Subject: a see-through sign that drives itself

We make guide and signage robots for museums, showrooms and shopping centres. We want to add a mobile transparent display robot: a sign that drives among visitors, shows an upright picture that can be seen through, answers touch and speaks. We expect to sell about 120 a year. This is a premium product, and a clear view of the picture matters more than the last saving.

The screen is settled. It is a bought 55-inch transparent OLED panel with a picture of 680.4 x 1209.6 mm.

The robot has to use ordinary doors and lifts, so it may be at most 900 mm long, 650 mm wide, 2,000 mm high and 130 kg. It should turn on the spot within a 1 m circle and drive at 0.8 m/s or more on level floors. It will meet lift sills and 1:12 ramps, and must stand still on such a ramp facing any way, with or without power. From full speed on the level it must stop within 0.5 m. It needs an emergency stop to ISO 13850, and a view of obstacles ahead and to both sides. If it dies in a doorway, one person must be able to push it away.

It runs on 38.4 V like our other robots, draws at most 260 W, works six hours on a charge and refills within an eight-hour night. Our dock stays as it is: two contacts on the centre line, 124 and 146 mm above the floor, giving 43.2 V at 5 A, with an infrared beacon.

It lives indoors. Visitors will touch it, lean on it and spill drinks on it.

We have a general workshop for sheet metal, machining, welding and assembly, and the usual outside suppliers for castings, mouldings, extrusions, printed parts, glass, coatings and electronics.

**Design reasoning**

**A tall pane on a narrow base**

The picture is 680 mm wide, and its cover glass with an edge to hold comes to 725 mm. Set across the direction of travel, that breaks the 650 mm width limit. So the glass stands on the long centre plane and the robot travels edge-on, in a body of 770 x 572 mm.

A full frame would hold the glass most easily, but it would put a dark border round a picture that should float. I hold one long edge in an aluminium spine at the rear and the bottom edge in a clamp 29 mm deep, and leave the top and front edges bare. The 5 mm toughened cover glass carries the load. The panel and a 3 mm rear glass are bonded to it. Sponge in the spine and rubber in the clamp keep metal off the glass.

The spine is an extrusion, because its screw ports and cable channel can't sensibly be bent from sheet. A 100 N push at 1.5 m acts 1.15 m above its foot and gives 115 N m. If the four M5 foot screws took it all, over their 31.7 mm spacing, the two in tension would carry 115 / 0.0317 / 2 = 1.8 kN each. That is modest for M5, and a steel web and the glass clamp help.

My nominal mass is 110.5 kg, but a piece-by-piece estimate comes nearer 119 kg. I use the heavier figure for loads: 1,170 N.

**Keeping the driven wheels on the floor**

Driven wheels at one end with castors at the other would be simplest. But with the axle 300 mm behind the middle, the nose alone swings 685 mm out, a circle of nearly 1.4 m. With the axle in the middle, the furthest point is a body corner at 452 mm, a 904 mm circle. That calls for castors at both ends.

Six wheels on a rigid base fail at the first ramp. The castor swivels are 286 mm ahead of the axle and 257 mm behind it, so at the foot of a 1:12 ramp the middle wheels must drop 286 x 257 / 543 / 12 = 11.3 mm. Each driven wheel therefore slides on two posts with 15 mm of travel either way. A 6.2 N/mm spring, compressed 32 mm, gives 200 N. With the wheel's own weight, each tyre bears about 250 N.

The tyre's middle is 78 mm outboard of the posts. Plain bushes at a friction of 0.2 over about 80 mm would eat 2 x 0.2 x 250 x 78 / 80 = 98 N, half the spring force. I use two linear ball bushes on each post, at 50 mm pitch. At full bump the tyre bears 340 N, so each bush sees 340 x 78 / 50 / 2 = 265 N against its 774 N rating.

A 1:12 ramp pulls with 97 N, which is 97 x 0.0675 / 2 = 3.3 N m at each 135 mm wheel. A planetary gearmotor could give that, but one of about 120 mm would reach inward from the carrier to the centre line, where the battery belongs. A direct-drive hub motor fits inside the wheel, has no gears to hear, and is rated at 6 N m, 15 N m peak. At 850 degrees a second it gives 1 m/s. The fixed steel axle is clamped in a milled aluminium carrier. At its shoulder it sees 340 N x 60 mm = 20 N m, about 70 MPa on the flatted hollow section.

A motor without power doesn't hold a slope, and shorting its windings only slows the creep. So each wheel has a bought spring-applied brake of 8 N m. Together they hold 2 x 8 / 0.0675 = 237 N. A latching lever under the skirt frees each one for pushing, and opens a switch so that the robot can't drive while it is down.

**Seeing from inside the body**

A scanner on top would sit on the glass and miss feet and low trolleys. Two at the corners would double the cost. One scanner in a slot round the nose, with its window about 150 mm above the floor, sees 263 degrees between the slot's rear ends. The electronics tray runs forward over the slot, so a 16 mm post stands under it behind the scanner, in its blind sector. A depth camera in the nose looks ahead above that one plane.

Those two would miss a table top beside the robot. So a depth camera stands on the deck pan behind a window in each side of the rim, tilted up 30 degrees. It sees an edge 720 mm high from about 0.18 m beyond the robot's side. The two leads drop through windows in the pan to the computer.

**Making 120 a year**

Press tools and shell moulds won't pay at this number. The chassis is a laser-cut 5 mm floor plate with welded tube uprights, angle beams and bent castor brackets. The four post seats are bored after welding, because welding would pull them out of line. The shell is 1.5 mm steel, cut, rolled at the corners and coated. Wheels are turned. The two curved cheeks over the front castors are nylon prints, which also let the Wi-Fi antennas beneath them radiate. The spine's two extrusion dies and the tyre mould are the tools I accept.

**Power, stopping and spills**

The battery is a bought 38.4 V, 30 Ah pack, low between the wheels. A 25 Ah pack would fall short of six hours. The 24 cells of 15 Ah, 33 mm across and 140 mm long, lie across a case of 250 x 180 x 150 mm, six along and four high. They fill 198 x 132 mm of its side and leave about 50 mm for the protection board. The dock's 5 A needs six hours plus the taper. Its contacts meet two nickel-plated brass strips in an acetal block, and diodes keep them dead when the robot is away.

The emergency stop is on the spine's back at 1,065 mm. One contact tells the driver to brake in 0.7 s. That takes 119 / 0.7 = 170 N, or 5.7 N m a wheel. The other releases a contactor, which a capacitor holds for at least 0.8 s. Then motors and brake coils lose their supply and the springs close the brakes.

Drinks that get past the deck's seals fall between two rubber kerbs and leave the deck pan by drains at the nose. The plate's windows, its cable grommet and the boards on it stay outside the kerbs.

Leads to motors and brakes have a loop of slack for the suspension, then a clip on the bridge over the posts. They rise through grommets that pass their plugs. Panel, touch, camera and stop leads run in the spine.

**Getting things in and out**

The chassis takes castors, posts and complete wheel units first, then battery, scanner recess and electronics tray. The deck pan and the display follow, then the shell, the deck boards and the side cameras. The shell's two halves slide on sideways under the pan. With them off and the leads unplugged, tray and battery come out at the rear while the screen stays up. The deck halves sit on magnets and lift at a finger notch.

**What the brief gets**

- Size: met. Over charging strips and power button it is 777 x 578 x 1,775 mm, against 900 x 650 x 2,000 mm.
- Turning circle: met, 904 mm against 1 m.
- Mass: not shown yet. As modelled it is 110.5 kg nominal and about 119 kg by estimate, against 130 kg. That leaves 11 kg for the outriggers, so the finished robot is to be weighed.
- Speed: met on the level, 1 m/s against 0.8 m/s.
- 1:12 ramps: met for travel and torque. The brakes hold 237 N against 97 N, which asks a tyre friction of 0.19, or about 0.27 with the wheels drooped at the ramp's foot. That grip is still to be measured. Across the slope the tipping moment is 1,170 x 0.083 x 0.420 = 41 N m, with the centre of mass estimated at 420 mm. About 79 N m lifts the uphill castors.
- Lift sills: to be tested. The floor plate has little margin at the front castors, so its stress there must be worked out before release, and the controller must slow to 0.3 m/s at each sill on its map.
- Stopping: not shown yet. Braking takes 0.35 m of the 0.5 m on the level, if the tyres grip at 170 / 500 = 0.34. The rest allows 0.15 s of delay, and both are to be tested.
- Emergency stop: laid out for ISO 13850, to be tested. Its performance level must be worked out, and so must reach from the picture's side, as the only button faces the other way.
- View of obstacles: met in the scanner's plane only, 263 degrees at a height of about 150 mm. Higher up it is met in part, by the depth cameras ahead and on both sides. An overhanging edge beside the robot between 150 and about 365 mm still goes unseen. So does a strip off each front corner above the scanner's plane, because the nose and side cameras stand apart: it is about 0.5 m wide at the robot and spreads outward by some 11 degrees. Anything below that plane beside the robot is missed too. These gaps stay open until further sensors close them. What the side cameras see close to the body is to be tested.
- Pushing when dead: release provided, effort to be tested.
- 260 W: met by estimate at a steady speed on the level. Electronics, open brakes and converter losses take about 184 W with a white picture, leaving 76 W, three times the mean of 25 W allowed for driving and brakes. A ramp at 1 m/s needs 97 W of pull alone, so the controller must cap the drive's supply at 76 W and the robot climbs more slowly. That leaves no margin, so the cap is to be set from the measured draw.
- Six hours: met by estimate, 0.9 x 30 x 38.4 / 149 = 7.0 h at an estimated mean of 149 W, and to be tested. A pack that has faded to 86% falls short and must be replaced. A 25 Ah pack would give 0.9 x 960 / 149 = 5.8 h.
- Recharge: met by estimate, 6.6 hours switched off. With the electronics left on and the screen dark it would take 8.4, longer than the night, so staff switch the robot off at its power button once it has docked. The dock's contact heights are matched, and an infrared receiver behind a rear window looks for its beacon.
- Touch and sound: provided, loudness to be tested. Spills: to be tested, above all at the 0.5 mm gap inside the shell's top edge, below the drains.
- Leaning: missed for a firm lean. With the castors trailing inward, the support line is only about 120 mm from the middle, and the far wheel's spring helps to tip the robot. Some 79 / 1.5 = 53 N at 1.5 m lifts the far castors, and I estimate that 90 to 110 N overturns it. The rear castors are hemmed in by the uprights. I have traded stability for this compact chassis, and it must get outriggers: with feet 300 mm from the middle, inside the width limit, the weight resists with up to 1,170 x 0.3 = 351 N m, where 100 N at 1.5 m brings 150 N m. How low they can hang over sills, ramps and toes has to be worked out, as has the glass's stress under a push at its free front edge, and the lean tested, and until then it needs an attendant. The outriggers are still missing from the model that follows, and they hold up its release.
- Volume: the processes suit 120 a year. Cost: not costed.

design.py (build123d, millimetres) builds the pieces and their assembly, and ends with product, the parts list, where each made piece names the folder of its shop programs. Its other words: bodies: what moves as one, the first standing still; joins: how the copies of a body hold; joints: a tree, each at 0 in the pose drawn; stops: copies that meet at the end of a range; rolls: how it runs on the floor; springs: their two ends; cables: drawn only; order: each copy with the way it comes from, and how far; show: about six seconds of the product at work; along: threaded on before the wire is fixed; yearly: how many are made in a year; spec: the ratings, loads, sizes and flows of such a product; drives: what moves each axis. Part 1 of 4:

FILE: design.py
"""Mobile transparent display robot: a 55-inch transparent OLED on a base with two sprung hub motors and four castors.

x points to the lidar, y runs along the wheel axle, z is up; the screen faces -y.
"""

import functools
import math

from build123d import *


# ---- Body
LENGTH, WIDTH, HEIGHT, CORNER = 770, 572, 1775, 70
SKIRT_Z, SHELL_TOP, RIM_Z, DECK_Z = 62, 311, 337, 405
SKIN, DECK_T, WAIST_T, WAIST_INSET = 1.5, 2, 1.2, 33
SEAM, SEAM_X, PLAY = 0.2, 100, 0.5  # butt seam of rim and waist on the far side; room between loose panels
EDGE_BREAK = 0.3  # on the cut edges of the outer panels and the floor plate, which are too large to tumble and are brushed
SHELL_SPLIT, LAP, LAP_ZS = 200, (30, 90), (130, 257)  # y where the shell's halves meet at rear and nose; the strips behind these seams
TAB_X, TAB_LEG, TAB_L, TAB_ACCESS = 290, 17, 54, 10  # the tabs that hold the shell's top edge
REAR, SIDE = -LENGTH / 2, WIDTH / 2
CORNER_X, CORNER_Y = LENGTH / 2 - CORNER, WIDTH / 2 - CORNER
RIM_TOP = DECK_Z - DECK_T
LEDGE_TOP = SHELL_TOP - PLAY
WAIST_TABS, WAIST_TAB_W, WAIST_TAB_L, WAIST_SCREW_Y = (-170, 0, 170), 30, 22, 240
GRILLE_X, GRILLE_Z, GRILLE_RINGS, GRILLE_HOLE, GRILLE_PITCH = 225, 371, 4, 2, 4
RIM_HOLE = (205, 347, 6)  # y, z, diameter
FINGER_NOTCH, FINGER_NOTCH_Y = (50, 12), 170  # length and depth of the notches in the rim's nose, by which the decks are lifted
BUTTON_X, BUTTON_Z, BUTTON_HEAD, BUTTON_HEAD_H, BUTTON_CAP = -213, 202, 30, 5, 24
BUTTON_BARREL, BUTTON_DEPTH, BUTTON_TAB, BUTTON_TRAVEL = 25, 30, 7, 3
DISH_D, DISH_FLOOR_D, DISH_DEPTH = 60, 40, 2  # the hollow round the power button is a turned piece, welded in
DISH_FLANGE_D = 68

# ---- Rear face
HATCH_Y, HATCH_Z, HATCH_W, HATCH_H, HATCH_EDGE = 117, 219, 128, 68, 5
VENT_ZS, VENT_L, VENT_W = (197, 201.5, 206, 210.5, 215), 112, 2
DOCK_WINDOW_Z, DOCK_WINDOW, WINDOW_T, WINDOW_LAP = 208, (60, 42), 1.5, 6
STRIP_Z, STRIP_PITCH, STRIP_L, STRIP_W, STRIP_T = 135, 22, 84, 14, 7
STRIP_SCREWS, STRIP_LAND = 50, 2  # screw pitch; insulating land round each strip
INSULATOR, INSULATOR_R, INSULATOR_STUDS = (120, 46, 8), 4, 106
SOCKET_Y, SOCKET_Z, SOCKET_FLANGE, SOCKET_THREAD, SOCKET_BORE, SOCKET_DEPTH = 15.5, 97, 25, 20, 17, 18
SOUND_SLOT = (78, 46, 3)  # z, length, width
PIN_HOLES, PIN_HOLE_D = ((164, 152), (123, 146)), 4
TOP_LINE_Z, PANEL_LINE, LINE_W, LINE_DEPTH = 290, (-176, -45, 186), 0.3, 0.3  # engraved seam lines; the short one: y from, y to, z
EYE_Z, EYE = 251, (84, 20)  # the depth camera's window in the nose

# ---- Lidar recess
LEAD_IN_X, RECESS_X, RECESS_Y, BULKHEAD_X = 62, 97, 278, 120
LEDGE_Z, ROOF_Z, NOSE_Z, NOSE_Y, NOSE_FOOT_Y = 92, 205, 132, 140, 215
CHEEK_WALL, CHEEK_INNER_Y, CHEEK_KNEE_X, CHEEK_TIP_Y, CHEEK_SKIRT = 2, 196, 327, 131, 7
CHEEK_ROWS = (  # z, y of the flank, x where the floor sweeps up, start of the corner's arc, its end y, its radius
    (LEDGE_Z, 284, 305, (315, 283.8), 216, 68),
    (100, 218, 300, (318, 271), 202, 74),
    (107, 216, 316, (321, 259), 190, 82),
    (120, 213, 323, (326, 238), 167, 100),
    (138, 208, 327, (331, 207), 136, 140),
)
CHEEK_BOSSES, CHEEK_BOSS_D, CHEEK_CLEAR_Z = ((135, 256), (225, 256), (295, 256)), 11, 116
BASIN_FLAT, BASIN_EDGE_Z, BASIN_STANDOFF = 45, 136, 20
BASIN_FEET = [(x, y) for x in (150, 280) for y in (-28, 28)]
BULKHEAD_Y, BULKHEAD_FLANGE_Y, BULKHEAD_FLANGE, BULKHEAD_SCREW = 221, 185, 22, 13
BULKHEAD_SCREW_YS, BULKHEAD_GROMMET = (-150, -60, 60, 150), (110, 89)  # the grommet's y and z, under the basin's slope
LIDAR_LEAD_Y, LIDAR_LEAD_HOLE = 15, 20  # the lidar's plugs pass this hole in the basin, and that grommet
NOSE_POST_X, NOSE_POST_D, NOSE_STANDOFF = 306, 16, 30
LIDAR_X, LIDAR_D, LIDAR_BASE_H, LIDAR_WINDOW_H, LIDAR_CAP_H = 343, 54, 50, 20, 12  # the recess leaves 263 of its 270 degrees clear
LIDAR_FOOT, LIDAR_HOLES = (54, 72, 3), (40, 60)
ANTENNA, ANTENNA_AT = (50, 12, 1), (180, 240)

# ---- Chassis
PLATE_T = 5
FLOOR_Z = SKIRT_Z + PLATE_T
TUBE, TUBE_WALL, TUBE_R, UPRIGHT_XS, UPRIGHT_Y = 25, 2, 3, (-290, -106, 106), 205
BEAM, BEAM_T, BEAM_GAUGE, BEAM_SCREW_YS = 40, 6, 22.5, (-195, -150, 150, 195)
UPRIGHT_L, BEAM_L = RIM_Z - FLOOR_Z - PLAY, 2 * (UPRIGHT_Y + BEAM_T) + TUBE
WHEEL_WINDOW, CARRIER_WINDOW = (148, 180, 246), (58, 94)  # length, y from, y to
BRAKE_WINDOWS, LEVER_WINDOW = ((66, 157), (106, 162)), (96, 169, 186)  # for the brake's plate and its body; x to, y from, y to
FLOOR_WINDOWS = ((215, 0, 110, 200), (-272, 0, 170, 76), (-180, -232, 100, 60), (-180, 232, 100, 60))  # x, y, length, width; they let the cooling air in
FOOT_W, FOOT_LEG, FOOT_L, FOOT_SCREW = 30, 17, 23, 14
FOOT_XS, FOOT_END_Y = (-260, 20, 260), 180
LUG, LUG_SCREW = (20, 24), 12.5  # the electronics tray lies on these
BATTERY, BATTERY_X, BATTERY_PLUG, BATTERY_PLUG_Z = (250, 180, 150), -40, (24, 60, 20), 150
STRAP_W, STRAP_T, STRAP_PITCH, STRAP_SCREW_Y, STRAP_END_Y = 25, 2, 170, 104, 114
PAD, PAD_Y = (22, 36), 68  # four sponge pads press the battery down with two and a half times its weight
BATTERY_LIP = 20

# ---- Castors
FRONT_CASTOR, REAR_CASTOR = (286, 178), (-257, 135)
CASTOR_D, CASTOR_W, CASTOR_HUB, CASTOR_FORK_T, CASTOR_AXLE = 75, 25, 32, 2.5, 8
CASTOR_H, CASTOR_TRAIL, CASTOR_PLATE, CASTOR_HOLES, CASTOR_RACE, CASTOR_RACE_H = 100, 30, (77, 67, 2.5), (61.5, 51.5), 50, 9
CASTOR_HOLE, CASTOR_WINDOW, BRACKET_SPAN = 8.2, 124, 134

# ---- Hub motor; its z runs outward from the middle of the stator
WHEEL_D, WHEEL_Y, WHEEL_FACE, TYRE_W, TYRE_EDGE = 135, 210, 24, 30, 5
AXLE_Z = WHEEL_D / 2
DRUM_D, COVER_SCREW_R, HUB_CAP_D, HUB_CAP_T, HUB_CAP_SCREW_R = 114, 53, 56, 2, 22
COVER_DISC_D, COVER_FACE = 98, WHEEL_FACE + 4  # the raised middle of the cover, with a sloping flank
DRUM_RIB_D, DRUM_BORE, DRUM_WELL, DRUM_FLOOR, DRUM_BOSS_D, DRUM_BOSS_END = 117, 98, 92, -20, 46, -39
COVER_T, COVER_SPIGOT, COVER_BOSS_D = 3, 2, 54
BEARING_BORE, BEARING_D, BEARING_W, BEARING_RING_D, OUTER_BEARING = 17, 35, 10, 22.8, 12  # 6003-2RS
SEAL_D, SEAL_W, SEAL_GRIP, SEAL_SHOULDER_D = 30, 7, 0.2, 27  # shaft seal 17 x 30 x 7, the oversize of its rubber coat, its stop
ENCODER_D, ENCODER_T, ENCODER_PILOT = 50, 2.5, 2  # 1 mm from its sensor, centred in a recess of the cover
STATOR_D, STATOR_L, STATOR_SEAT, STATOR_FLAT, STATOR_HUB, AIR_GAP = 87, 28, 20, 8.8, (-6, 6), 0.5
WEB_HOLE_R, WEB_HOLE_D = 21.5, 8  # the sensors' cores cross the stator's web here
HALL_ARC, HALL_ANGLES = (58, 86, 1), (240, 280, 320)  # inside, outside, thickness; three slots apart is 120 electrical degrees
AXLE_END, AXLE_SHOULDER, AXLE_D, AXLE_FLAT, AXLE_COLLAR, AXLE_BORE = -88, -51, 16, 6, 22, 8.5
LEAD_SLOT = (DRUM_FLOOR + 2, STATOR_HUB[0] - 1, 7)  # z from, z to, width: it opens in the collar, between bearing and stator hub
FIT, BOND, PRESS, BREAK = 0.05, 0.1, 0.02, 0.5  # clearance of a sliding and of a bonded fit; interference of a light press fit; lead-in chamfer
SLIDE, END_FLOAT = 0.01, 0.2  # the bearings' standing inner rings slide on the axle, and float between its shoulders and the cover
BEARING_SEAT, JOURNAL, STATOR_FIT = BEARING_D - PRESS, BEARING_BORE - SLIDE, STATOR_SEAT + 1.5 * PRESS  # N7, g6, r6

# ---- Holding brake, between drum and carrier, in the hub motor's frame
BRAKE_D, BRAKE_L, BRAKE_BORE, BRAKE_COIL_L, BRAKE_ARMATURE = 100, 21, 54, 10, (94, 3)
BRAKE_DISC, BRAKE_GAP, BRAKE_HUB_D, BRAKE_FLATS = (80, 3.6), 0.2, 52, 41  # drawn released; the disc floats on its hub, which is bonded on the drum's boss
BRAKE_HOLES, BRAKE_THREAD, BRAKE_SLEEVE_D = (44, 76), 7, 6
LEVER_R, LEVER_W, LEVER_GRIP, LEVER_DROOP, LEVER_SWING = 92, 10, (24, 7), 12, 15  # pressed down, it latches and frees the wheel without power
BRAKE_PLATE, BRAKE_PILOT_D = (62, -48, 86), BEARING_BORE + 0.03  # width, y from, y to; the axle centres it
PLATE_SCREWS, PLATE_THREAD = (44, 77), 13  # pitch, and height over the axle: a driver passes over the tyre
BRAKE_Z, BOSS_FIT = AXLE_SHOULDER + PLATE_T, DRUM_BOSS_D - FIT
LEVER_Z = BRAKE_Z + BRAKE_COIL_L
DISC_Z = LEVER_Z + BRAKE_ARMATURE[1] + BRAKE_GAP
HUB_END = DISC_Z + BRAKE_DISC[1]

# ---- Suspension
TRAVEL, POST_X, POST_D = 15, 50, 16  # the foot and the crest of a 1:12 ramp take 11.3; the posts are hardened shafts, h6
CARRIER_L, CARRIER_T, CARRIER_H, LOBE_W, CLAMP_GAP, CLAMP_HOLES = 136, 36, 94, 48, 0.5, (32, 18)
AXLE_CLAMP_T = 10  # the clamp's screws take 3 N m: 10 kN on the axle
BUSH_D, BUSH_L, BUSH_PITCH, BUSH_FLOOR = 28, 37, 50, 3  # linear ball bushes 16 x 28 x 37, two on each post, in an H7 bore
CIRCLIP_T, CIRCLIP_GROOVE = 1.2, (29.4, 1.3)  # DIN 472, 28 x 1.2
BOSS_D, BOSS_H, BOSS_SPIGOT_D = 34, 12, 24  # each post stands in a welded boss, bored H7 after welding
BRIDGE_T, BRIDGE_R, BRIDGE_SEAT, BRIDGE_POCKET = 15, 6, 9, 3  # it ties both posts, and seats the spring
STOP_T = 5
CLIP_D, CLIP_W, CLIP_T, CLIP_HOLE, CLIP_X, CLIP_END = 9, 10, 1.2, 4.4, 13, 18  # a P-clip on each bridge holds the leads of motor and brake above their slack
CLIP_Z, CLIP_THREAD, CLIP_LEGS = 9, 9, 2 * CLIP_T + 0.2  # its screw's height on the bridge
SPRING_D, SPRING_WIRE, SPRING_COILS, SPRING_FREE = 25, 3, 12.5, 110  # 6.2 N/mm, 200 N: with its own weight each wheel bears 250 N
POCKET_D, POCKET_DEPTH = SPRING_D + 1, 55
POST_Y = WHEEL_Y + AXLE_SHOULDER - CARRIER_T / 2
CARRIER_Z = FLOOR_Z + BOSS_H + STOP_T + TRAVEL
CARRIER_TOP, BUSH_Z = CARRIER_Z + CARRIER_H, CARRIER_Z + BUSH_FLOOR
CIRCLIP_Z = BUSH_Z + BUSH_PITCH + BUSH_L
BRIDGE_Z = CARRIER_TOP + STOP_T + TRAVEL
SPRING_Z = CARRIER_TOP - POCKET_DEPTH
CLIP_Y = POST_Y - CARRIER_T / 2 - CLIP_T - CLIP_D / 2
SPRING_L, POST_L = BRIDGE_Z + BRIDGE_POCKET - SPRING_Z, BRIDGE_Z + BRIDGE_SEAT - FLOOR_Z

# ---- Electronics tray
TRAY_T, TRAY_REAR, TRAY_FRONT, TRAY_LIP, TRAY_APRON_Y, TRAY_APRON_Z = 2, -335, 374, 28, 180, 163
TRAY_Z = ROOF_Z + SKIN + NOSE_STANDOFF
TRAY_TOP, TRAY_Y = TRAY_Z + TRAY_T, UPRIGHT_Y - TUBE / 2 - 2 * PLAY
EAR, EAR_T, PORT, PORT_H = 12, 2, 12, 14  # mounting ears and socket strips of the cased units
PLUG_L, PLUG_DEPTH = 12, 6  # hoods and latches are left out
PLUGS = {  # length, width and key of each kind's mating body; each supply voltage has kinds of its own
    "XT60": (15.6, 8.2, 2.5), "XT30": (10.2, 5.2, 1.5), "Phase": (20, 8.2, 2.5),  # 38.4 V
    "Display": (9.6, 9.6, 1), "Brake": (9.6, 5.4, 1), "Supply": (6.9, 4, 1),  # 24 V, 24 V, 12 V
    "Two-way": (7.3, 5.7, 1), "Three-way": (9.8, 5.7, 1), "Four-way": (12.3, 5.7, 1), "Signal": (22.3, 5.7, 1),
    "USB": (12, 4.5, 0), "Network": (11.7, 8, 0), "HDMI": (13.9, 4.5, 1.5), "Coax": (8, 8, 0), "Panel": (37.9, 5, 1), "Tail": (17, 3, 0),
}
UNITS = {  # length, width, height of the case; x, y, turn
    "driver": ((126, 97, 32), (10, 0, 0)),
    "display converter": ((136, 98, 38), (-235, 114, 0)),
    "logic converter": ((86, 78, 36), (-80, 122, 0)),
    "computer": ((126, 120, 45), (195, 105, 90)),
    "contactor": ((46, 44, 46), (-105, -140, 0)),
}
SOCKETS_OF = {  # side, place along it and kind of each socket on the cased units and the boards in the deck pan
    "driver": {"feed": (-1, -45, "XT60"), "bus": (-1, 50, "Three-way"), "stop": (1, -50, "Two-way"),
               **{f"{wheel} {kind.lower()}": (side, along, kind) for side, wheel in ((-1, "right"), (1, "left")) for kind, along in (("Brake", -22), ("Phase", 5), ("Signal", 30))}},
    "display converter": {"in": (-1, -6, "XT30"), "out": (-1, 45, "Display")},
    "logic converter": {"in": (-1, -30, "XT30"), "media": (-1, -15, "Supply"), "control": (-1, 30, "Supply"), "computer": (1, 10, "Supply"), "lidar": (1, 30, "Supply")},
    "computer": {"serial": (-1, -50, "Three-way"), "camera": (-1, -20, "USB"), "right side": (-1, 0, "USB"), "right": (-1, 20, "Coax"), "left side": (-1, 42, "USB"), "service": (1, -50, "USB"),
                 "network": (1, -35, "Network"), "lidar": (1, -1, "Network"), "left": (1, 13, "Coax"), "supply": (1, 45, "Supply")},
    "contactor": {"in": (-1, -8, "XT60"), "coil": (-1, 10, "Two-way"), "out": (1, 8, "XT60")},
    "timing": {"upper": (-1, -29, "Panel"), "lower": (-1, 13, "Panel"), "supply": (-1, 42, "Display"), "video": (1, 30, "HDMI")},
    "media": {"supply": (-1, -50, "Supply"), "network": (-1, -30, "Network"), "camera": (-1, 10, "USB"), "touch": (-1, 50, "USB"),
              "video": (1, -40, "HDMI"), "audio": (1, 50, "Four-way")},
    "touch": {"rows": (-1, -10, "Tail"), "columns": (-1, 10, "Tail"), "media": (1, -10, "USB")},
    "amplifier": {"front": (-1, -10, "Two-way"), "rear": (-1, 10, "Two-way"), "in": (1, 0, "Four-way")},
}
MAIN_GROMMET, REAR_GROMMET, SIDE_GROMMET, MOTOR_GROMMET = (-285, -10), (-205, 10), (60, 104), (CLIP_X, round(CLIP_Y))
RECEIVER_LEAD_HOLE = 10
GROMMET_HOLE, GROMMET_BORE, SMALL_GROMMET_HOLE, SMALL_GROMMET_BORE = 35, 28, 25, 19  # every plug passes the grommets of its lead
FAN_Z, FAN_S, FAN_T, FAN_PITCH, FAN_BORE = 198, 60, 15, 50, 57
RECEIVER, RECEIVER_HOLES = (36, 26, 20), 46
DEPTH_CAMERA, DEPTH_CAMERA_X, DEPTH_CAMERA_HOLES = (25, 90, 25), 360, 102
SIDE_CAMERA_AT, SIDE_CAMERA_LIFT, SIDE_CAMERA_TILT = (-80, 264), 17.5, 30  # on the deck pan; height of the body's middle
SIDE_EYE, SIDE_EYE_Z = (96, 36), 377  # the side cameras' windows in the rim
BOARD_T, BOARD_EDGE, BOARD_LIFT = 1.6, 5, 6
POWER_BOARD, POWER_BOARD_AT = (140, 90), (-235, -115)
POWER_PLUG_Y, POWER_ROW = 26, {"battery": -50, "drive": -28, "display": -6, "logic": 14, "dock": 34, "socket": 52}
POWER_PLUGS = {**{name: (x, POWER_PLUG_Y) for name, x in POWER_ROW.items()}, "pack": (46, -34), "sense": (14, 38)}
POWER_FUSES, FUSE_PEG = {"drive": (-25, 2), "display": (-3, 2), "logic": (17, 2), "charge": (46, -18)}, 2.4
CONTROL_BOARD, CONTROL_BOARD_AT = (110, 70), (195, -115)
CONTROL_PLUG_Y, CONTROL_ROW = 24, {"stop": -41, "coil": -31, "fan": -21, "receiver": -7, "driver": 8, "supply": 20, "computer": 32}
CONTROL_PLUGS = {**{name: (x, CONTROL_PLUG_Y) for name, x in CONTROL_ROW.items()}, "battery": (14, -27), "sense": (-14, -27)}
TRAY_WINDOWS = ((*POWER_BOARD_AT, 110, 60), (*CONTROL_BOARD_AT, 80, 40), (320, -125, 70, 90), (320, 125, 70, 90))

# ---- Deck pan
PAN_T = 4
PAN_Z = RIM_Z + PAN_T
PAN_WINDOWS = (  # x, y, length, width; fuses and plugs on the tray are reached through the first three
    (-232, -131, 120, 118), (0, -131, 210, 118), (250, -145, 150, 146),
    (-230, 165, 90, 50), (-30, 170, 116, 72), (82, 180, 68, 70), (318, 150, 54, 130),
)
PAN_GROMMET = (-190, 78)
KERB_W, KERB_H, KERB_Y, KERB_GAP = 6, 8, 47, 2  # two kerbs make a gutter under the deck's slot and seam, and keep spills from the windows
DRAIN, DRAIN_X, DRAIN_Y = (20, 6), 376, 30  # the gutter drains at the nose, outside the waist
DECK_GAP, DECK_SEAL_W, DECK_SEAL_LIP, DECK_SEAL_NOSE = 1.5, 10, 0.5, 8  # a sponge strip under each deck half closes its gap to the glass
PAN_BOARDS = {  # length, width; x, y
    "timing": ((120, 80), (-230, 165)),
    "media": ((146, 102), (-30, 170)),
    "touch": ((60, 45), (90, 110)),
    "amplifier": ((80, 55), (240, 150)),
}
DECK_POST_XS, DECK_POST_Y, MAGNET_D, MAGNET_H = (-240, 20, 340), 62, 20, 7
DECK_PIN_X, DECK_PIN_Y, DECK_PIN_GAP = 150, 120, 4
SPEAKER_W, SPEAKER_CUT, SPEAKER_PITCH, SPEAKER_DEEP, SPEAKER_CARD = 40, 37, 33, 18, 2
SPEAKER_Y, SPEAKER_BRACKET, SPEAKER_SCREWS = -281.2, (50, 57, 38), (36, 28)  # bracket width, height, foot; screw pitch, setback
FOAM_T = 2  # squeezed by a third

# ---- Display
GLASS_END, PANEL_Z = 373, 522
GLASS_X, GLASS_Z, GLASS_T, PANEL_T, PANEL_W, BACK_GLASS_T = -352, 372, 5, 2.5, 699, 3
PANEL_X, PANEL_TOP = GLASS_END - 1 - PANEL_W, HEIGHT - 6
GASKET_T, GASKET_FITTED = 3, 2.5  # 40 Shore A strips in the foot clamp
SPONGE_T, SPONGE_FITTED = 4, 2.8  # closed-cell sponge along the spine and on the battery
GRIP_Y, JAW_Y = GLASS_T / 2 + GASKET_FITTED, GLASS_T / 2 + SPONGE_FITTED  # the faces of the foot clamp and of the spine
SPINE_X, SPINE_W, SPINE_BACK, CAP_T = -368, 54, 53, 5
SPINE_WALL, SPINE_TUBE, SPINE_LIP_Y, PORT_INSET, PORT_BLOCK, COVER_LEG = 3, 29, 9.5, 8, 12, 14
SPINE_END, COVER_Y, SPINE_TOP = SPINE_X + SPINE_W, -JAW_Y - SPINE_WALL, HEIGHT - CAP_T
COVER_LINES, COVER_LINE_W = (SPINE_X + 4, SPINE_END - 9), 1  # two fine grooves run down the spine's front
SPINE_SCREW_X, SPINE_SCREW_ZS, WEB_SCREW_ZS = SPINE_X + COVER_LEG / 2, range(475, 1736, 210), (378, 392)
SPINE_EXIT = (28, 377)  # y and z of the cable exit
CAMERA_X, CAMERA_Z, CAMERA_WINDOW = -329.5, 1160, (18, 114, 1)  # smoked; it lies on the cover, not in it
CAMERA, CAMERA_SCREWS, CAMERA_LENS, CAMERA_HOLE, MIC_PITCH = (13, 38, 92), 72, 9, 16, 44
STOP_BUTTON_X, STOP_BUTTON_Z = (SPINE_X + SPINE_TUBE + SPINE_END - SPINE_WALL) / 2, 1065  # on the spine's back, at hand height (ISO 13850)
STOP_THREAD, STOP_HOLE, STOP_COLLAR, STOP_HEAD, STOP_RISE, STOP_TRAVEL = 16, 16.5, (20, 5), (30, 14), 27, 4
STOP_STEM, STOP_NECK, STOP_DEPTH, STOP_TABS, STOP_TAB_L = 13, 9.5, 28, (8.8, 13.4), 6
STOP_PANEL, STOP_NUT_H = 2, 4  # the nut as sold; it takes panels of 1 to 3.5
SOURCE_BOARD, SOURCE_BOARD_Y, SOURCE_BOARD_ZS, TAIL_T = (34, 480), 14, (790, 1500), 0.3
HOLDER_W, HOLDER_PITCH, HOLDER_PLAY = 20, SOURCE_BOARD[1] / 3, 1  # three holders on the glass carry each source board, between its tails
FOOT_PLATE, FOOT_PLATE_T, FOOT_PLATE_YS = (-376, -310, -70, 124), 8, (-56, -28, 82, 110)  # x from, to, y from, to; screws
SPINE_Z = PAN_Z + FOOT_PLATE_T
WEB_H, GUSSET, GUSSET_X = 51, (56, 45), -345
CLAMP_X, CLAMP_L, CLAMP_H, CLAMP_FOOT, CLAMP_T = 37, 668, 60, 40, 5
CLAMP_BOLTS, CLAMP_BOLT_Z, CLAMP_FEET, CLAMP_FOOT_Y = (-300, -150, 0, 150, 300), 356, (-260, -70, 70, 260), 30
SPACER_H, BLOCK_L, BLOCK_XS = 25, 80, (-190, 260)

# ---- Fasteners
CLEAR = {3: 3.4, 4: 4.5, 5: 5.5, 6: 6.6, 8: 9, 10: 11}
PITCH = {3: 0.5, 4: 0.7, 5: 0.8, 6: 1, 8: 1.25, 10: 1.5}
CORE = {3: 2.5, 4: 3.3, 5: 4.2, 6: 5, 8: 6.8}
CLINCH = {3: (4.2, 6.3, 1.5), 4: (5.4, 7.9, 2), 5: (6.4, 8.7, 2), 6: (8.7, 11, 4)}  # hole, body, height
SINK = {4: 8.96, 5: 11.2}  # ISO 10642
WELD_NUT_HOLE, WELD_NUT_H = 10.5, 6.5  # DIN 929 M8

X, Y, Z = Vector(1, 0, 0), Vector(0, 1, 0), Vector(0, 0, 1)
ON = (Align.CENTER, Align.CENTER, Align.MIN)
UNDER = (Align.CENTER, Align.CENTER, Align.MAX)
REAR_FACE = Plane((REAR, 0, 0), x_dir=Y, z_dir=X)  # sketches on it are in y and z; it looks into the base


# ======== Patterns and places

def grid(dx, dy, at=(0, 0)):
    return [(at[0] + i * dx / 2, at[1] + j * dy / 2) for i in (-1, 1) for j in (-1, 1)]


def ring_of(radius, count, start):
    return [(radius * math.cos(a), radius * math.sin(a)) for a in (math.radians(start + 360 * k / count) for k in range(count))]


def facing(x, y, z, way=Z):
    """A place whose z axis points along way."""
    return Location(Plane((x, y, z), x_dir=Y if abs(way.X) > 0.5 else X, z_dir=way))


def unit_holes(name):
    (length, width, _), (x, y, turn) = UNITS[name]
    pitch = (length + EAR, width - 2 * EAR)
    return grid(*(pitch[::-1] if turn else pitch), (x, y))


def board_holes(size, at=(0, 0)):
    return grid(size[0] - 2 * BOARD_EDGE, size[1] - 2 * BOARD_EDGE, at)


CASTORS = [(x, side * y) for x, y in (FRONT_CASTOR, REAR_CASTOR) for side in (-1, 1)]
CASTOR_TURNS = [90 if x > 0 else -90 for x, _ in CASTORS]
CARRIERS = [(0, side * POST_Y) for side in (-1, 1)]
POSTS = [(x, y) for _, y in CARRIERS for x in (-POST_X, POST_X)]
BEAMS = [(x + math.copysign(TUBE / 2, x), math.copysign(1, x)) for x in UPRIGHT_XS]  # the face it is welded to, the way it points
BEAM_PLACES = [Location(Plane((x, 0, RIM_Z), x_dir=way * X, z_dir=-Z)) for x, way in BEAMS]
BEAM_SCREWS = [(x + way * BEAM_GAUGE, y) for x, way in BEAMS for y in BEAM_SCREW_YS]
FOOT_PLATE_SCREWS = [(BEAM_SCREWS[0][0], y) for y in FOOT_PLATE_YS]
SIDE_FEET = [Location((x, side * (SIDE - SKIN), FLOOR_Z), (0, 0, -90 * side)) for side in (-1, 1) for x in FOOT_XS]
END_FEET = [Location((end * (LENGTH / 2 - SKIN), side * FOOT_END_Y, FLOOR_Z), (0, 0, 90 + 90 * end)) for end in (-1, 1) for side in (-1, 1)]
SHELL_FEET = END_FEET + SIDE_FEET
SHELL_TABS = [Location((x, side * (SIDE - SKIN), LEDGE_TOP - SKIN), (0, 0, -90 * side)) for side in (-1, 1) for x in (-TAB_X, TAB_X)]
TAB_SCREWS = [(x, side * WAIST_SCREW_Y) for side in (-1, 1) for x in (-TAB_X, TAB_X)]
LAP_STRIPS = [facing(REAR + SKIN, SHELL_SPLIT, z, X) for z in LAP_ZS] + [facing(LENGTH / 2 - SKIN, SHELL_SPLIT, LAP_ZS[1], -X)]
LUGS = [Location((x, side * (UPRIGHT_Y - TUBE / 2), TRAY_Z), (0, 0, 90 + 90 * side)) for x in UPRIGHT_XS for side in (-1, 1)]
TRAY_SCREWS = [tuple((lug * Pos(0, LUG_SCREW)).position)[:2] for lug in LUGS]
CASTOR_SCREWS = [p for castor in CASTORS for p in grid(*CASTOR_HOLES, castor)]
SHELL_SCREWS = [tuple((foot * Pos(FOOT_SCREW, 0)).position)[:2] for foot in SHELL_FEET]
STRAP_XS = (BATTERY_X - STRAP_PITCH / 2, BATTERY_X + STRAP_PITCH / 2)
STRAP_SCREWS = grid(STRAP_PITCH, 2 * STRAP_SCREW_Y, (BATTERY_X, 0))
BATTERY_Z = FLOOR_Z + SKIN
BULKHEAD_SCREWS = [(BULKHEAD_X + BULKHEAD_SCREW, y) for y in BULKHEAD_SCREW_YS]
ROOF_SCREWS = [(BULKHEAD_X - SKIN - BULKHEAD_SCREW, y) for y in BULKHEAD_SCREW_YS]
CHEEK_SCREWS = [(x, side * y) for side in (-1, 1) for x, y in CHEEK_BOSSES]
BASIN_Z = FLOOR_Z + BASIN_STANDOFF
LIDAR_SCREWS = grid(*LIDAR_HOLES, (LIDAR_X, 0))
HATCH_SCREWS = [(HATCH_Y + i * (HATCH_W / 2 - HATCH_EDGE), HATCH_Z + j * (HATCH_H / 2 - HATCH_EDGE)) for i in (-1, 0, 1) for j in (-1, 1)]
STRIP_ZS = (STRIP_Z - STRIP_PITCH / 2, STRIP_Z + STRIP_PITCH / 2)
UNIT_SCREWS = [p for name in UNITS for p in unit_holes(name)] + [(DEPTH_CAMERA_X, side * DEPTH_CAMERA_HOLES / 2) for side in (-1, 1)]
TRAY_STANDOFFS = board_holes(POWER_BOARD, POWER_BOARD_AT) + board_holes(CONTROL_BOARD, CONTROL_BOARD_AT)
TRAY_GROMMETS = [MAIN_GROMMET, REAR_GROMMET, *((x, side * y) for x, y in (SIDE_GROMMET, MOTOR_GROMMET) for side in (-1, 1))]
FAN_SCREWS = grid(FAN_PITCH, FAN_PITCH, (HATCH_Y, FAN_Z))
RECEIVER_SCREWS = [(side * RECEIVER_HOLES / 2, DOCK_WINDOW_Z) for side in (-1, 1)]
WAIST_SCREWS = [(x, side * WAIST_SCREW_Y) for x in WAIST_TABS for side in (-1, 1)]
PAN_STANDOFFS = [p for size, at in PAN_BOARDS.values() for p in board_holes(size, at)]
DECK_POSTS = [(x, side * DECK_POST_Y) for side in (-1, 1) for x in DECK_POST_XS]
DECK_PINS = [(i * x, side * y) for side in (-1, 1) for i in (-1, 1) for x, y in ((DECK_PIN_X, SIDE - SKIN - DECK_PIN_GAP), (LENGTH / 2 - SKIN - DECK_PIN_GAP, DECK_PIN_Y))]
CLAMP_SCREWS = [(CLAMP_X + x, side * CLAMP_FOOT_Y) for side in (1, -1) for x in CLAMP_FEET]
SPEAKER_FEET = [(i * GRILLE_X + j * SPEAKER_SCREWS[0] / 2, SPEAKER_Y + SPEAKER_SCREWS[1]) for i in (-1, 1) for j in (-1, 1)]
SIDE_CAMERAS = [Location((SIDE_CAMERA_AT[0], side * SIDE_CAMERA_AT[1], PAN_Z), (0, 0, 90 * side)) for side in (-1, 1)]  # right, left
SIDE_CAMERA_BODY = Location((0, 0, SIDE_CAMERA_LIFT), (0, -SIDE_CAMERA_TILT, 0))
SIDE_CAMERA_SCREWS = grid(DEPTH_CAMERA_HOLES, 2 * SIDE_CAMERA_AT[1], (SIDE_CAMERA_AT[0], 0))
SPINE_PORTS = [(x, y) for x in (SPINE_X + PORT_INSET, SPINE_X + SPINE_TUBE - PORT_INSET) for y in (JAW_Y + PORT_INSET, SPINE_BACK - PORT_INSET)]
SPEAKER_HOLES = grid(SPEAKER_PITCH, SPEAKER_PITCH)
COVER_SCREWS, HUB_CAP_SCREWS = ring_of(COVER_SCREW_R, 6, 0), ring_of(HUB_CAP_SCREW_R, 3, 60)
BRAKE_SCREWS, BRAKE_PLATE_SCREWS = grid(*BRAKE_HOLES), [(side * PLATE_SCREWS[0] / 2, PLATE_SCREWS[1]) for side in (-1, 1)]
WING = [(BULKHEAD_X - SKIN / 2, BULKHEAD_Y), (RECESS_X - SKIN, RECESS_Y - SKIN)]  # the bulkhead's ends sweep back to the shell's lead-in


# ======== Features that many pieces share; those that return nothing act on the open builder

def outline(inset=0.0, mode=Mode.ADD):
    """The base's plan, set in by inset."""
    RectangleRounded(LENGTH - 2 * inset, WIDTH - 2 * inset, CORNER - inset, mode=mode)


def holes(points, d):
    with Locations(*points):
        Circle(d / 2, mode=Mode.SUBTRACT)


def span(x0, x1, y0, y1, radius=0, mode=Mode.ADD):
    """A rectangle between two x and two y."""
    with Locations(((x0 + x1) / 2, (y0 + y1) / 2)):
        if radius:
            RectangleRounded(abs(x1 - x0), abs(y1 - y0), radius, mode=mode)
        else:
            Rectangle(abs(x1 - x0), abs(y1 - y0), mode=mode)


def windows(sizes, mode=Mode.SUBTRACT):
    for x, y, length, width in sizes:
        with Locations((x, y)):
            RectangleRounded(length, width, 10, mode=mode)


def drilled(places, d, depth):
    with Locations(*places):
        Cylinder(d / 2, depth, align=UNDER, mode=Mode.SUBTRACT)


def countersunk(places, d):
    with Locations(*places):
        CounterSinkHole(CLEAR[d] / 2, SINK[d] / 2, counter_sink_angle=90)


def drill_depth(d, thread):
    return round(thread + 2 * PITCH[d], 1)


def tapped(places, d, thread):
    """Blind tapped holes that run against each place's z."""
    drilled(places, d, thread)
    drilled(places, CORE[d], drill_depth(d, thread))


def break_edges(faces, t, size):
    """Chamfers both edges of those faces that are cuts through a sheet t thick; size 0 leaves them as they come off the laser."""
    cuts = faces.filter_by(lambda face: face.area < t * face.outer_wire().length / 2 and any(abs(e.length - t) < 0.01 for e in face.edges()))
    if size:
        chamfer(cuts.edges().filter_by(lambda e: abs(e.length - t) > 0.01), size)


def folded(points, t):
    """The section of a sheet whose middle follows the points, bent at one thickness inside."""
    with BuildSketch() as section:
        with BuildLine():
            FilletPolyline(*points, radius=1.5 * t)
        trace(line_width=t)
    return section.sketch


def turned(profile):
    """A solid of revolution about z from (diameter, z) corners."""
    with BuildPart() as body:
        with BuildSketch(Plane.XZ):
            with BuildLine():
                Polyline(*[(d / 2, z) for d, z in profile], close=True)
            make_face()
        revolve(axis=Axis.Z)
    return body.part


def band(inset, wall, z0, z1):
    """A strip rolled round the base's plan, with its seam on the far side."""
    with BuildPart() as strip:
        with BuildSketch(Plane.XY.offset(z0)):
            outline(inset)
            outline(inset + wall, Mode.SUBTRACT)
            span(SEAM_X - SEAM / 2, SEAM_X + SEAM / 2, 0, WIDTH, mode=Mode.SUBTRACT)
        extrude(amount=z1 - z0)
    return strip.part


def tube(outer, inner, length):
    with BuildPart() as ring:
        with BuildSketch():
            Circle(outer / 2)
            Circle(inner / 2, mode=Mode.SUBTRACT)
        extrude(amount=length)
    return ring.part


def pad(length, width, t, radius=0):
    with BuildPart() as slab:
        with BuildSketch():
            span(-length / 2, length / 2, -width / 2, width / 2, radius)
        extrude(amount=t)
    return slab.part


# ======== Chassis

def make_floor_plate(edge=EDGE_BREAK):
    with BuildPart() as plate:
        with BuildSketch(Plane.XY.offset(SKIRT_Z)):
            outline(SKIN + PLAY)
            for side in (-1, 1):
                span(-WHEEL_WINDOW[0] / 2, WHEEL_WINDOW[0] / 2, side * WHEEL_WINDOW[1], side * WHEEL_WINDOW[2], 5, Mode.SUBTRACT)
                for length, y in (CARRIER_WINDOW, *BRAKE_WINDOWS):
                    span(-length / 2, length / 2, side * y, side * WHEEL_Y, 3, Mode.SUBTRACT)
                span(0, *(side * v for v in LEVER_WINDOW), 3, Mode.SUBTRACT)
            windows(FLOOR_WINDOWS)
            holes(CASTORS, CASTOR_WINDOW)
        extrude(amount=PLATE_T)
        break_edges(plate.faces(), PLATE_T, edge)
        for points, d in ((POSTS, BOSS_SPIGOT_D + PLAY), (SHELL_SCREWS + [(NOSE_POST_X, 0)], CLEAR[5]), (CHEEK_SCREWS, CLEAR[4])):
            drilled([(*p, FLOOR_Z) for p in points], d, PLATE_T)
        for points, d in ((STRAP_SCREWS + BULKHEAD_SCREWS, 5), (BASIN_FEET, 4)):  # tapped
            drilled([(*p, FLOOR_Z) for p in points], d, PLATE_T)
    return plate.part


def make_upright():
    with BuildPart() as upright:
        with BuildSketch():
            RectangleRounded(TUBE, TUBE, TUBE_R)
            RectangleRounded(TUBE - 2 * TUBE_WALL, TUBE - 2 * TUBE_WALL, TUBE_R - TUBE_WALL, mode=Mode.SUBTRACT)
        extrude(amount=UPRIGHT_L)
    return upright.part


def make_tray_lug():
    """It is welded along y = 0; the tray lies on z = 0."""
    with BuildPart() as lug:
        with BuildSketch():
            span(-LUG[0] / 2, LUG[0] / 2, 0, LUG[1])
            holes([(0, LUG_SCREW)], 5)  # tapped
        extrude(amount=-PLATE_T)
    return lug.part


def cross_beam(spine_screws=()):
    """Angle 40 x 40 x 6 with its heel on the y axis, lying on the leg that carries the pan."""
    with BuildPart() as beam:
        with BuildSketch(Plane.XZ):
            span(0, BEAM, 0, BEAM_T)
            span(0, BEAM_T, 0, BEAM)
        extrude(amount=BEAM_L / 2, both=True)
        drilled([(BEAM_GAUGE, y, BEAM_T) for y in BEAM_SCREW_YS], 6, BEAM_T)  # tapped
        if spine_screws:
            drilled([(BEAM_GAUGE, y, BEAM_T) for y in spine_screws], WELD_NUT_HOLE, BEAM_T)
    return beam.part


def make_cross_beam():
    return cross_beam()


def make_spine_beam():
    return cross_beam(FOOT_PLATE_YS)


def make_castor_bracket():
    x, top = (BRACKET_SPAN + PLATE_T) / 2, CASTOR_H + PLATE_T / 2
    with BuildPart() as bracket:
        with BuildSketch(Plane.XZ):
            add(folded([(-x, FLOOR_Z), (-x, top), (x, top), (x, FLOOR_Z)], PLATE_T))
        extrude(amount=CASTOR_PLATE[1] / 2 + 2.5, both=True)
        drilled([(*p, CASTOR_H + PLATE_T) for p in grid(*CASTOR_HOLES)], WELD_NUT_HOLE, PLATE_T)
    return bracket.part


def make_battery_tray():
    x, z = (BATTERY[0] + SKIN) / 2 + PLAY, SKIN / 2
    with BuildPart() as tray:
        with BuildSketch(Plane.XZ):
            add(folded([(-x, BATTERY_LIP), (-x, z), (x, z), (x, BATTERY_LIP)], SKIN))
        extrude(amount=STRAP_END_Y, both=True)
        with BuildSketch():
            with Locations(*[(-BATTERY_X, side * STRAP_END_Y) for side in (-1, 1)]):  # room for the motor leads
                RectangleRounded(CARRIER_WINDOW[0], 2 * (STRAP_END_Y - CARRIER_WINDOW[1]), 5)
        extrude(amount=SKIN, mode=Mode.SUBTRACT)
        drilled([(*p, SKIN) for p in grid(STRAP_PITCH, 2 * STRAP_SCREW_Y)], CLEAR[5], SKIN)
    return tray.part


def make_battery_strap():
    y, low, top = BATTERY[1] / 2 + PLAY + STRAP_T / 2, STRAP_T / 2, BATTERY[2] + SPONGE_FITTED + STRAP_T / 2
    with BuildPart() as strap:
        with BuildSketch(Plane.YZ):
            add(folded([(-STRAP_END_Y, low), (-y, low), (-y, top), (y, top), (y, low), (STRAP_END_Y, low)], STRAP_T))
        extrude(amount=STRAP_W / 2, both=True)
        drilled([(0, side * STRAP_SCREW_Y, STRAP_T) for side in (-1, 1)], CLEAR[5], STRAP_T)
    return strap.part


def make_strap_pad():
    return pad(*PAD, SPONGE_T)


def make_electronics_tray():
    y, z = TRAY_Y - TRAY_T / 2, TRAY_Z + TRAY_T / 2
    start = TRAY_REAR + 2 * TRAY_T
    with BuildPart() as tray:
        with BuildSketch(Plane.YZ.offset(start)):
            add(folded([(-y, TRAY_Z + TRAY_LIP), (-y, z), (y, z), (y, TRAY_Z + TRAY_LIP)], TRAY_T))
        extrude(amount=TRAY_FRONT - start)
        with BuildSketch(Plane.XZ):  # the apron for fan and dock receiver
            add(folded([(start + 10, z), (TRAY_REAR + TRAY_T / 2, z), (TRAY_REAR + TRAY_T / 2, TRAY_APRON_Z)], TRAY_T))
        extrude(amount=TRAY_APRON_Y, both=True)
        for points, d in ((UNIT_SCREWS, CLINCH[4][0]), (TRAY_STANDOFFS, CLINCH[3][0]), (TRAY_GROMMETS, GROMMET_HOLE), ([*TRAY_SCREWS, (NOSE_POST_X, 0)], CLEAR[6])):
            drilled([(*p, TRAY_TOP) for p in points], d, TRAY_T)
        for points, d in ((FAN_SCREWS + RECEIVER_SCREWS, CLINCH[4][0]), ([(HATCH_Y, FAN_Z)], FAN_BORE - 4), ([(0, DOCK_WINDOW_Z)], RECEIVER_LEAD_HOLE)):
            drilled([facing(TRAY_REAR, *p, -X) for p in points], d, TRAY_T)
        with BuildSketch(Plane.XY.offset(TRAY_Z)):
            windows(TRAY_WINDOWS, Mode.ADD)
        extrude(amount=TRAY_T, mode=Mode.SUBTRACT)
    return tray.part


# ======== Hub motor

AXLE_TIP, STATOR_SEAT_END, AXLE_BORE_END = OUTER_BEARING + BEARING_W, OUTER_BEARING - END_FLOAT, LEAD_SLOT[1]
AXLE_PROFILE = [  # from the clamped end outward
    (AXLE_D - FIT - 2 * BREAK, AXLE_END), (AXLE_D - FIT, AXLE_END + BREAK), (AXLE_D - FIT, AXLE_SHOULDER),
    (JOURNAL, AXLE_SHOULDER + 2), (JOURNAL, DRUM_FLOOR), (AXLE_COLLAR, DRUM_FLOOR), (AXLE_COLLAR, STATOR_HUB[0]),
    (STATOR_FIT, STATOR_HUB[0]), (STATOR_FIT, STATOR_SEAT_END - BREAK), (STATOR_FIT - 2 * BREAK, STATOR_SEAT_END),
    (JOURNAL, STATOR_SEAT_END), (JOURNAL, AXLE_TIP - BREAK), (JOURNAL - 2 * BREAK, AXLE_TIP),
]
DRUM_END, TYRE_START, COVER_START = WHEEL_FACE - COVER_T, WHEEL_FACE - TYRE_W, OUTER_BEARING - ENCODER_PILOT
DRUM_OUTSIDE = [  # from the open end inward
    (DRUM_D - 2 * BREAK, DRUM_END), (DRUM_D, DRUM_END - BREAK), (DRUM_D, TYRE_START), (DRUM_RIB_D, TYRE_START),
    (DRUM_RIB_D, 2 - WHEEL_FACE), (DRUM_RIB_D - 4, -WHEEL_FACE), (BOSS_FIT, -WHEEL_FACE),
    (BOSS_FIT, DRUM_BOSS_END + 1), (BOSS_FIT - 2, DRUM_BOSS_END),
]
DRUM_INSIDE = [
    (DRUM_BORE + 2 * BREAK, DRUM_END), (DRUM_BORE, DRUM_END - BREAK), (DRUM_BORE, -STATOR_L / 2), (DRUM_WELL, -STATOR_L / 2),
    (DRUM_WELL, DRUM_FLOOR), (BEARING_SEAT + 2 * BREAK, DRUM_FLOOR), (BEARING_SEAT, DRUM_FLOOR - BREAK), (BEARING_SEAT, DRUM_FLOOR - BEARING_W),
    (SEAL_SHOULDER_D, DRUM_FLOOR - BEARING_W),
]
SEAL_BORE = [(SEAL_D + 2 * BREAK, DRUM_BOSS_END), (SEAL_D, DRUM_BOSS_END + BREAK), (SEAL_D, DRUM_BOSS_END + SEAL_W), (SEAL_SHOULDER_D, DRUM_BOSS_END + SEAL_W)]
COVER_OUTSIDE = [  # from the boss outward
    (COVER_BOSS_D - 2 * BREAK, COVER_START), (COVER_BOSS_D, COVER_START + BREAK), (COVER_BOSS_D, DRUM_END - COVER_SPIGOT),
    (DRUM_BORE - FIT - 2 * BREAK, DRUM_END - COVER_SPIGOT), (DRUM_BORE - FIT, DRUM_END - COVER_SPIGOT + BREAK), (DRUM_BORE - FIT, DRUM_END),
    (DRUM_D - BREAK, DRUM_END),
]
COVER_FRONT = [  # from the raised middle to the rim
    (COVER_DISC_D - 2 * (COVER_FACE - WHEEL_FACE), COVER_FACE), (COVER_DISC_D, WHEEL_FACE), (DRUM_D - 3 * BREAK, WHEEL_FACE), (DRUM_D - BREAK, WHEEL_FACE - BREAK),
]
COVER_INSIDE = [
    (ENCODER_D + FIT + 2 * BREAK, COVER_START), (ENCODER_D + FIT, COVER_START + BREAK), (ENCODER_D + FIT, OUTER_BEARING),
    (BEARING_SEAT + 2 * BREAK, OUTER_BEARING), (BEARING_SEAT, OUTER_BEARING + BREAK), (BEARING_SEAT, AXLE_TIP), (SEAL_D, AXLE_TIP), (SEAL_D, COVER_FACE),
]

HUB_CAP_PROFILE = [  # from the spigot outward
    (SEAL_D - 0.2 - BREAK, COVER_FACE - 1.2), (SEAL_D - 0.2, COVER_FACE - 1.2 + BREAK / 2), (SEAL_D - 0.2, COVER_FACE), (HUB_CAP_D, COVER_FACE),
    (HUB_CAP_D, COVER_FACE + HUB_CAP_T - BREAK), (HUB_CAP_D - 2 * BREAK, COVER_FACE + HUB_CAP_T),
]
COVER_THREAD, HUB_CAP_THREAD = 8, 7


def make_axle():
    with BuildPart() as axle:
        bore = [(0, AXLE_BORE_END + 0.3 * AXLE_BORE), (AXLE_BORE, AXLE_BORE_END), (AXLE_BORE, AXLE_END)]  # the leads' way
        add(turned([*bore, *AXLE_PROFILE, (0, AXLE_TIP)]))
        with BuildSketch(Plane.YZ):  # flats for the carrier and the stator
            span(AXLE_FLAT, AXLE_D, AXLE_END, AXLE_SHOULDER)
            span(STATOR_FLAT, AXLE_D, STATOR_HUB[0], OUTER_BEARING)
        extrude(amount=AXLE_D, both=True, mode=Mode.SUBTRACT)
        with BuildSketch(Plane((0, 0, (LEAD_SLOT[0] + LEAD_SLOT[1]) / 2), x_dir=Z, z_dir=Y)):
            SlotOverall(LEAD_SLOT[1] - LEAD_SLOT[0], LEAD_SLOT[2])
        extrude(amount=AXLE_D, mode=Mode.SUBTRACT)
    return axle.part


def make_drum():
    with BuildPart() as drum:
        add(turned(DRUM_OUTSIDE + SEAL_BORE + DRUM_INSIDE[::-1]))
        tapped([(*p, DRUM_END) for p in COVER_SCREWS], 3, COVER_THREAD)
        with BuildSketch(Plane.YZ):  # two flats drive the brake's hub, which stops at their ends
            for side in (-1, 1):
                span(side * (BRAKE_FLATS - FIT) / 2, side * DRUM_BOSS_D, DRUM_BOSS_END, HUB_END)
        extrude(amount=DRUM_BOSS_D, both=True, mode=Mode.SUBTRACT)
    return drum.part


def make_wheel_cover():
    with BuildPart() as cover:
        add(turned(COVER_OUTSIDE + COVER_FRONT[::-1] + COVER_INSIDE[::-1]))
        drilled([(*p, WHEEL_FACE) for p in COVER_SCREWS], CLEAR[3], COVER_T)
        tapped([(*p, COVER_FACE) for p in HUB_CAP_SCREWS], 3, HUB_CAP_THREAD)
    return cover.part


def make_hub_cap():
    with BuildPart() as cap:
        add(turned([(0, HUB_CAP_PROFILE[0][1]), *HUB_CAP_PROFILE, (0, COVER_FACE + HUB_CAP_T)]))
        drilled([(*p, COVER_FACE + HUB_CAP_T) for p in HUB_CAP_SCREWS], CLEAR[3], HUB_CAP_T)
    return cap.part


def make_tyre():
    with BuildPart() as tyre:
        with BuildSketch(Plane.XZ) as section:
            span((DRUM_D + BOND) / 2, WHEEL_D / 2, TYRE_START, WHEEL_FACE)
            fillet(section.vertices().group_by(Axis.X)[-1], TYRE_EDGE)
        revolve(axis=Axis.Z)
    return tyre.part


STATOR_SLOTS, STATOR_YOKE, WINDING = 27, 56, (60, 82, 3.5)  # end turns: inside, outside, height
TOOTH_W, TOOTH_TIP, SLOT_MOUTH, SLOT_LINER = 3.6, 1, 4.2, 0.1
POLES, MAGNET_T, MAGNET_GAP = 30, 2.5, 1.5


def stator_slots(outer, liner=0):
    """The room between the parallel teeth, from the yoke out to a diameter."""
    with BuildSketch() as slots:
        Circle(outer / 2)
        Circle(WINDING[0] / 2 + liner, mode=Mode.SUBTRACT)
        with PolarLocations(STATOR_D / 2, STATOR_SLOTS, 180 / STATOR_SLOTS):
            Rectangle(STATOR_D - STATOR_YOKE, TOOTH_W + 2 * liner, mode=Mode.SUBTRACT)
    return slots.sketch


def make_stator():
    with BuildPart() as stator:
        half, (low, high) = STATOR_L / 2, STATOR_HUB
        add(turned([(0, low), (30, low), (30, -3), (STATOR_YOKE, -3), (STATOR_YOKE, -half), (STATOR_D, -half), (STATOR_D, half), (STATOR_YOKE, half), (STATOR_YOKE, 3), (30, 3), (30, high), (0, high)]))
        with BuildSketch():
            Circle(STATOR_SEAT / 2)
            span(-STATOR_SEAT, STATOR_SEAT, STATOR_FLAT, STATOR_SEAT, mode=Mode.SUBTRACT)
            add(stator_slots(STATOR_D - 2 * TOOTH_TIP))
            with PolarLocations(STATOR_D / 2, STATOR_SLOTS):
                Rectangle(4 * TOOTH_TIP, SLOT_MOUTH)
            with PolarLocations(WEB_HOLE_R, 4):
                Circle(WEB_HOLE_D / 2)
        extrude(amount=half, both=True, mode=Mode.SUBTRACT)
    return stator.part


def make_winding():
    inner, outer, height = WINDING
    with BuildPart() as winding:
        with Locations((0, 0, STATOR_L / 2), (0, 0, -STATOR_L / 2 - height)):
            add(tube(outer, inner, height))
        with BuildSketch():
            add(stator_slots(outer, SLOT_LINER))
        extrude(amount=STATOR_L / 2, both=True)
    return winding.part


def make_sensor_board():
    return tube(COVER_BOSS_D - 2, STATOR_SEAT + 2, 2.5)


HALL_Z = -STATOR_L / 2 - WINDING[2]


def make_hall_sensors():
    """Three sensors stand in the slots' mouths at the air gap, on an arc of board that is bonded to the end turns."""
    (inner, outer, t), first, sweep = HALL_ARC, HALL_ANGLES[0], HALL_ANGLES[-1] - HALL_ANGLES[0]
    with BuildPart() as sensors:
        with BuildSketch(Plane.XZ.rotated((0, 0, first - 5))):
            span(inner / 2, outer / 2, HALL_Z - t, HALL_Z)
        revolve(axis=Axis.Z, revolution_arc=sweep + 10)
        with Locations((0, 0, HALL_Z)):
            with PolarLocations(outer / 2 - 1, len(HALL_ANGLES), first, sweep, endpoint=True):
                Box(1.5, 4, WINDING[2] + 4, align=ON)
    return sensors.part


def make_encoder_ring():
    return tube(ENCODER_D, BEARING_D + 3, ENCODER_T)


def make_magnet_ring():
    bore = STATOR_D + 2 * AIR_GAP
    with BuildPart() as ring:
        with BuildSketch():
            Circle((DRUM_BORE - BOND) / 2)
            Circle(bore / 2, mode=Mode.SUBTRACT)
            with PolarLocations(bore / 2, POLES):  # gaps between the magnets
                Rectangle(2 * MAGNET_T, MAGNET_GAP, mode=Mode.SUBTRACT)
        extrude(amount=STATOR_L / 2, both=True)
    return ring.part


def make_bearing_inner():
    with BuildPart() as ring:
        add(tube(BEARING_RING_D, BEARING_BORE, BEARING_W))
        chamfer(ring.edges().filter_by(GeomType.CIRCLE).group_by(SortBy.RADIUS)[0], 0.3)
    return ring.part


def make_bearing_outer():
    with BuildPart() as ring:
        add(tube(BEARING_D, BEARING_RING_D + 0.3, BEARING_W))
        chamfer(ring.edges().filter_by(GeomType.CIRCLE).group_by(SortBy.RADIUS)[-1], 0.3)
    return ring.part


def make_shaft_seal():
    d, coat, w = BEARING_BORE, SEAL_D + SEAL_GRIP, SEAL_W
    return turned([(SEAL_D - 1, 0), (coat, 0.7), (coat, w - 0.7), (SEAL_D - 1, w), (SEAL_D - 3.4, w), (SEAL_D - 3.4, 2), (d + 4.4, 2), (d + 4.8, w - 0.4), (d + 3.2, w - 0.4), (d, 5), (d + 2.9, 2), (d + 3.1, 0)])


# ======== Holding brake

def make_brake_plate():
    """It leads the brake's torque into the carrier; z = 0 lies on the carrier."""
    width, low, high = BRAKE_PLATE
    with BuildPart() as plate:
        with BuildSketch():
            span(-width / 2, width / 2, low, high, 6)
            holes([(0, 0)], BRAKE_PILOT_D)
            holes(BRAKE_PLATE_SCREWS, CLEAR[5])
        extrude(amount=PLATE_T)
        countersunk([facing(*p, 0, -Z) for p in BRAKE_SCREWS], 4)
    return plate.part


def make_brake_body():
    """Coil body, armature and, on four sleeves beyond the disc, the counter plate."""
    counter_z, end = HUB_END + BRAKE_GAP, BRAKE_Z + BRAKE_L
    with BuildPart() as body:
        with Locations((0, 0, BRAKE_Z)):
            add(tube(BRAKE_D, BRAKE_BORE, BRAKE_COIL_L))
        with Locations((0, 0, LEVER_Z)):
            add(tube(BRAKE_ARMATURE[0], BRAKE_BORE, BRAKE_ARMATURE[1]))
        with Locations(*[(*p, LEVER_Z) for p in BRAKE_SCREWS]):
            Cylinder(BRAKE_SLEEVE_D / 2, counter_z - LEVER_Z, align=ON)
        with Locations((0, 0, counter_z)):
            add(tube(BRAKE_D, BRAKE_BORE, end - counter_z))
        drilled([facing(*p, BRAKE_Z, -Z) for p in BRAKE_SCREWS], 4, BRAKE_THREAD)
    return body.part


def make_brake_disc():
    with BuildPart() as disc:
        with Locations((0, 0, HUB_END)):
            Cylinder(BRAKE_DISC[0] / 2, BRAKE_DISC[1], align=UNDER)
            Cylinder(BRAKE_HUB_D / 2, HUB_END - DRUM_BOSS_END, align=UNDER)
        with BuildSketch(Plane.XY.offset(HUB_END)):
            Circle(DRUM_BOSS_D / 2)
            Rectangle(BRAKE_D, BRAKE_FLATS, mode=Mode.INTERSECT)
        extrude(amount=DRUM_BOSS_END - HUB_END, mode=Mode.SUBTRACT)
    return disc.part


def make_brake_lever():
    """A cam ring round the armature, with an arm that a hand reaches under the skirt."""
    (bore, t), (grip_l, grip_t) = BRAKE_ARMATURE, LEVER_GRIP
    middle = Plane.XY.offset(LEVER_Z + t / 2).rotated((0, 0, 180 + LEVER_DROOP))
    with BuildPart() as lever:
        with BuildSketch(middle):
            Circle(BRAKE_D / 2)
            span(0, LEVER_R - grip_l / 2, -LEVER_W / 2, LEVER_W / 2)
            Circle((bore + BRAKE_GAP) / 2, mode=Mode.SUBTRACT)
        extrude(amount=(t - BRAKE_GAP) / 2, both=True)
        with BuildSketch(middle):
            span(LEVER_R - grip_l, LEVER_R, -LEVER_W / 2 - 1, LEVER_W / 2 + 1, 4)
        extrude(amount=grip_t / 2, both=True)
    return lever.part


# ======== Suspension

LOBE_Z = CLAMP_GAP - (AXLE_D - FIT) / 2  # underside of the carrier, from the axle
CARRIER_THREAD, POST_TAP, NOSE_POST_TAP = 17, 17, 14
POST_WAY = POST_D + 1  # where a post passes without touching
BOSS_OUTSIDE = [  # from the spigot up
    (BOSS_SPIGOT_D - 2 * BREAK, -PLATE_T), (BOSS_SPIGOT_D, BREAK - PLATE_T), (BOSS_SPIGOT_D, 0), (BOSS_D, 0), (BOSS_D, BOSS_H - BREAK), (BOSS_D - 2 * BREAK, BOSS_H),
]
SPACER_D, SPACER_BORE, BUSH_SPACER_L = BUSH_D - 0.2, BUSH_D - 5, BUSH_PITCH - BUSH_L


def lead_in(part, d, z):
    """Chamfers the mouths of the bores of diameter d that lie at height z."""
    chamfer(part.edges().filter_by(GeomType.CIRCLE).filter_by(lambda e: abs(e.radius - d / 2) < 0.01 and abs(e.arc_center.Z - z) < 0.01), BREAK)
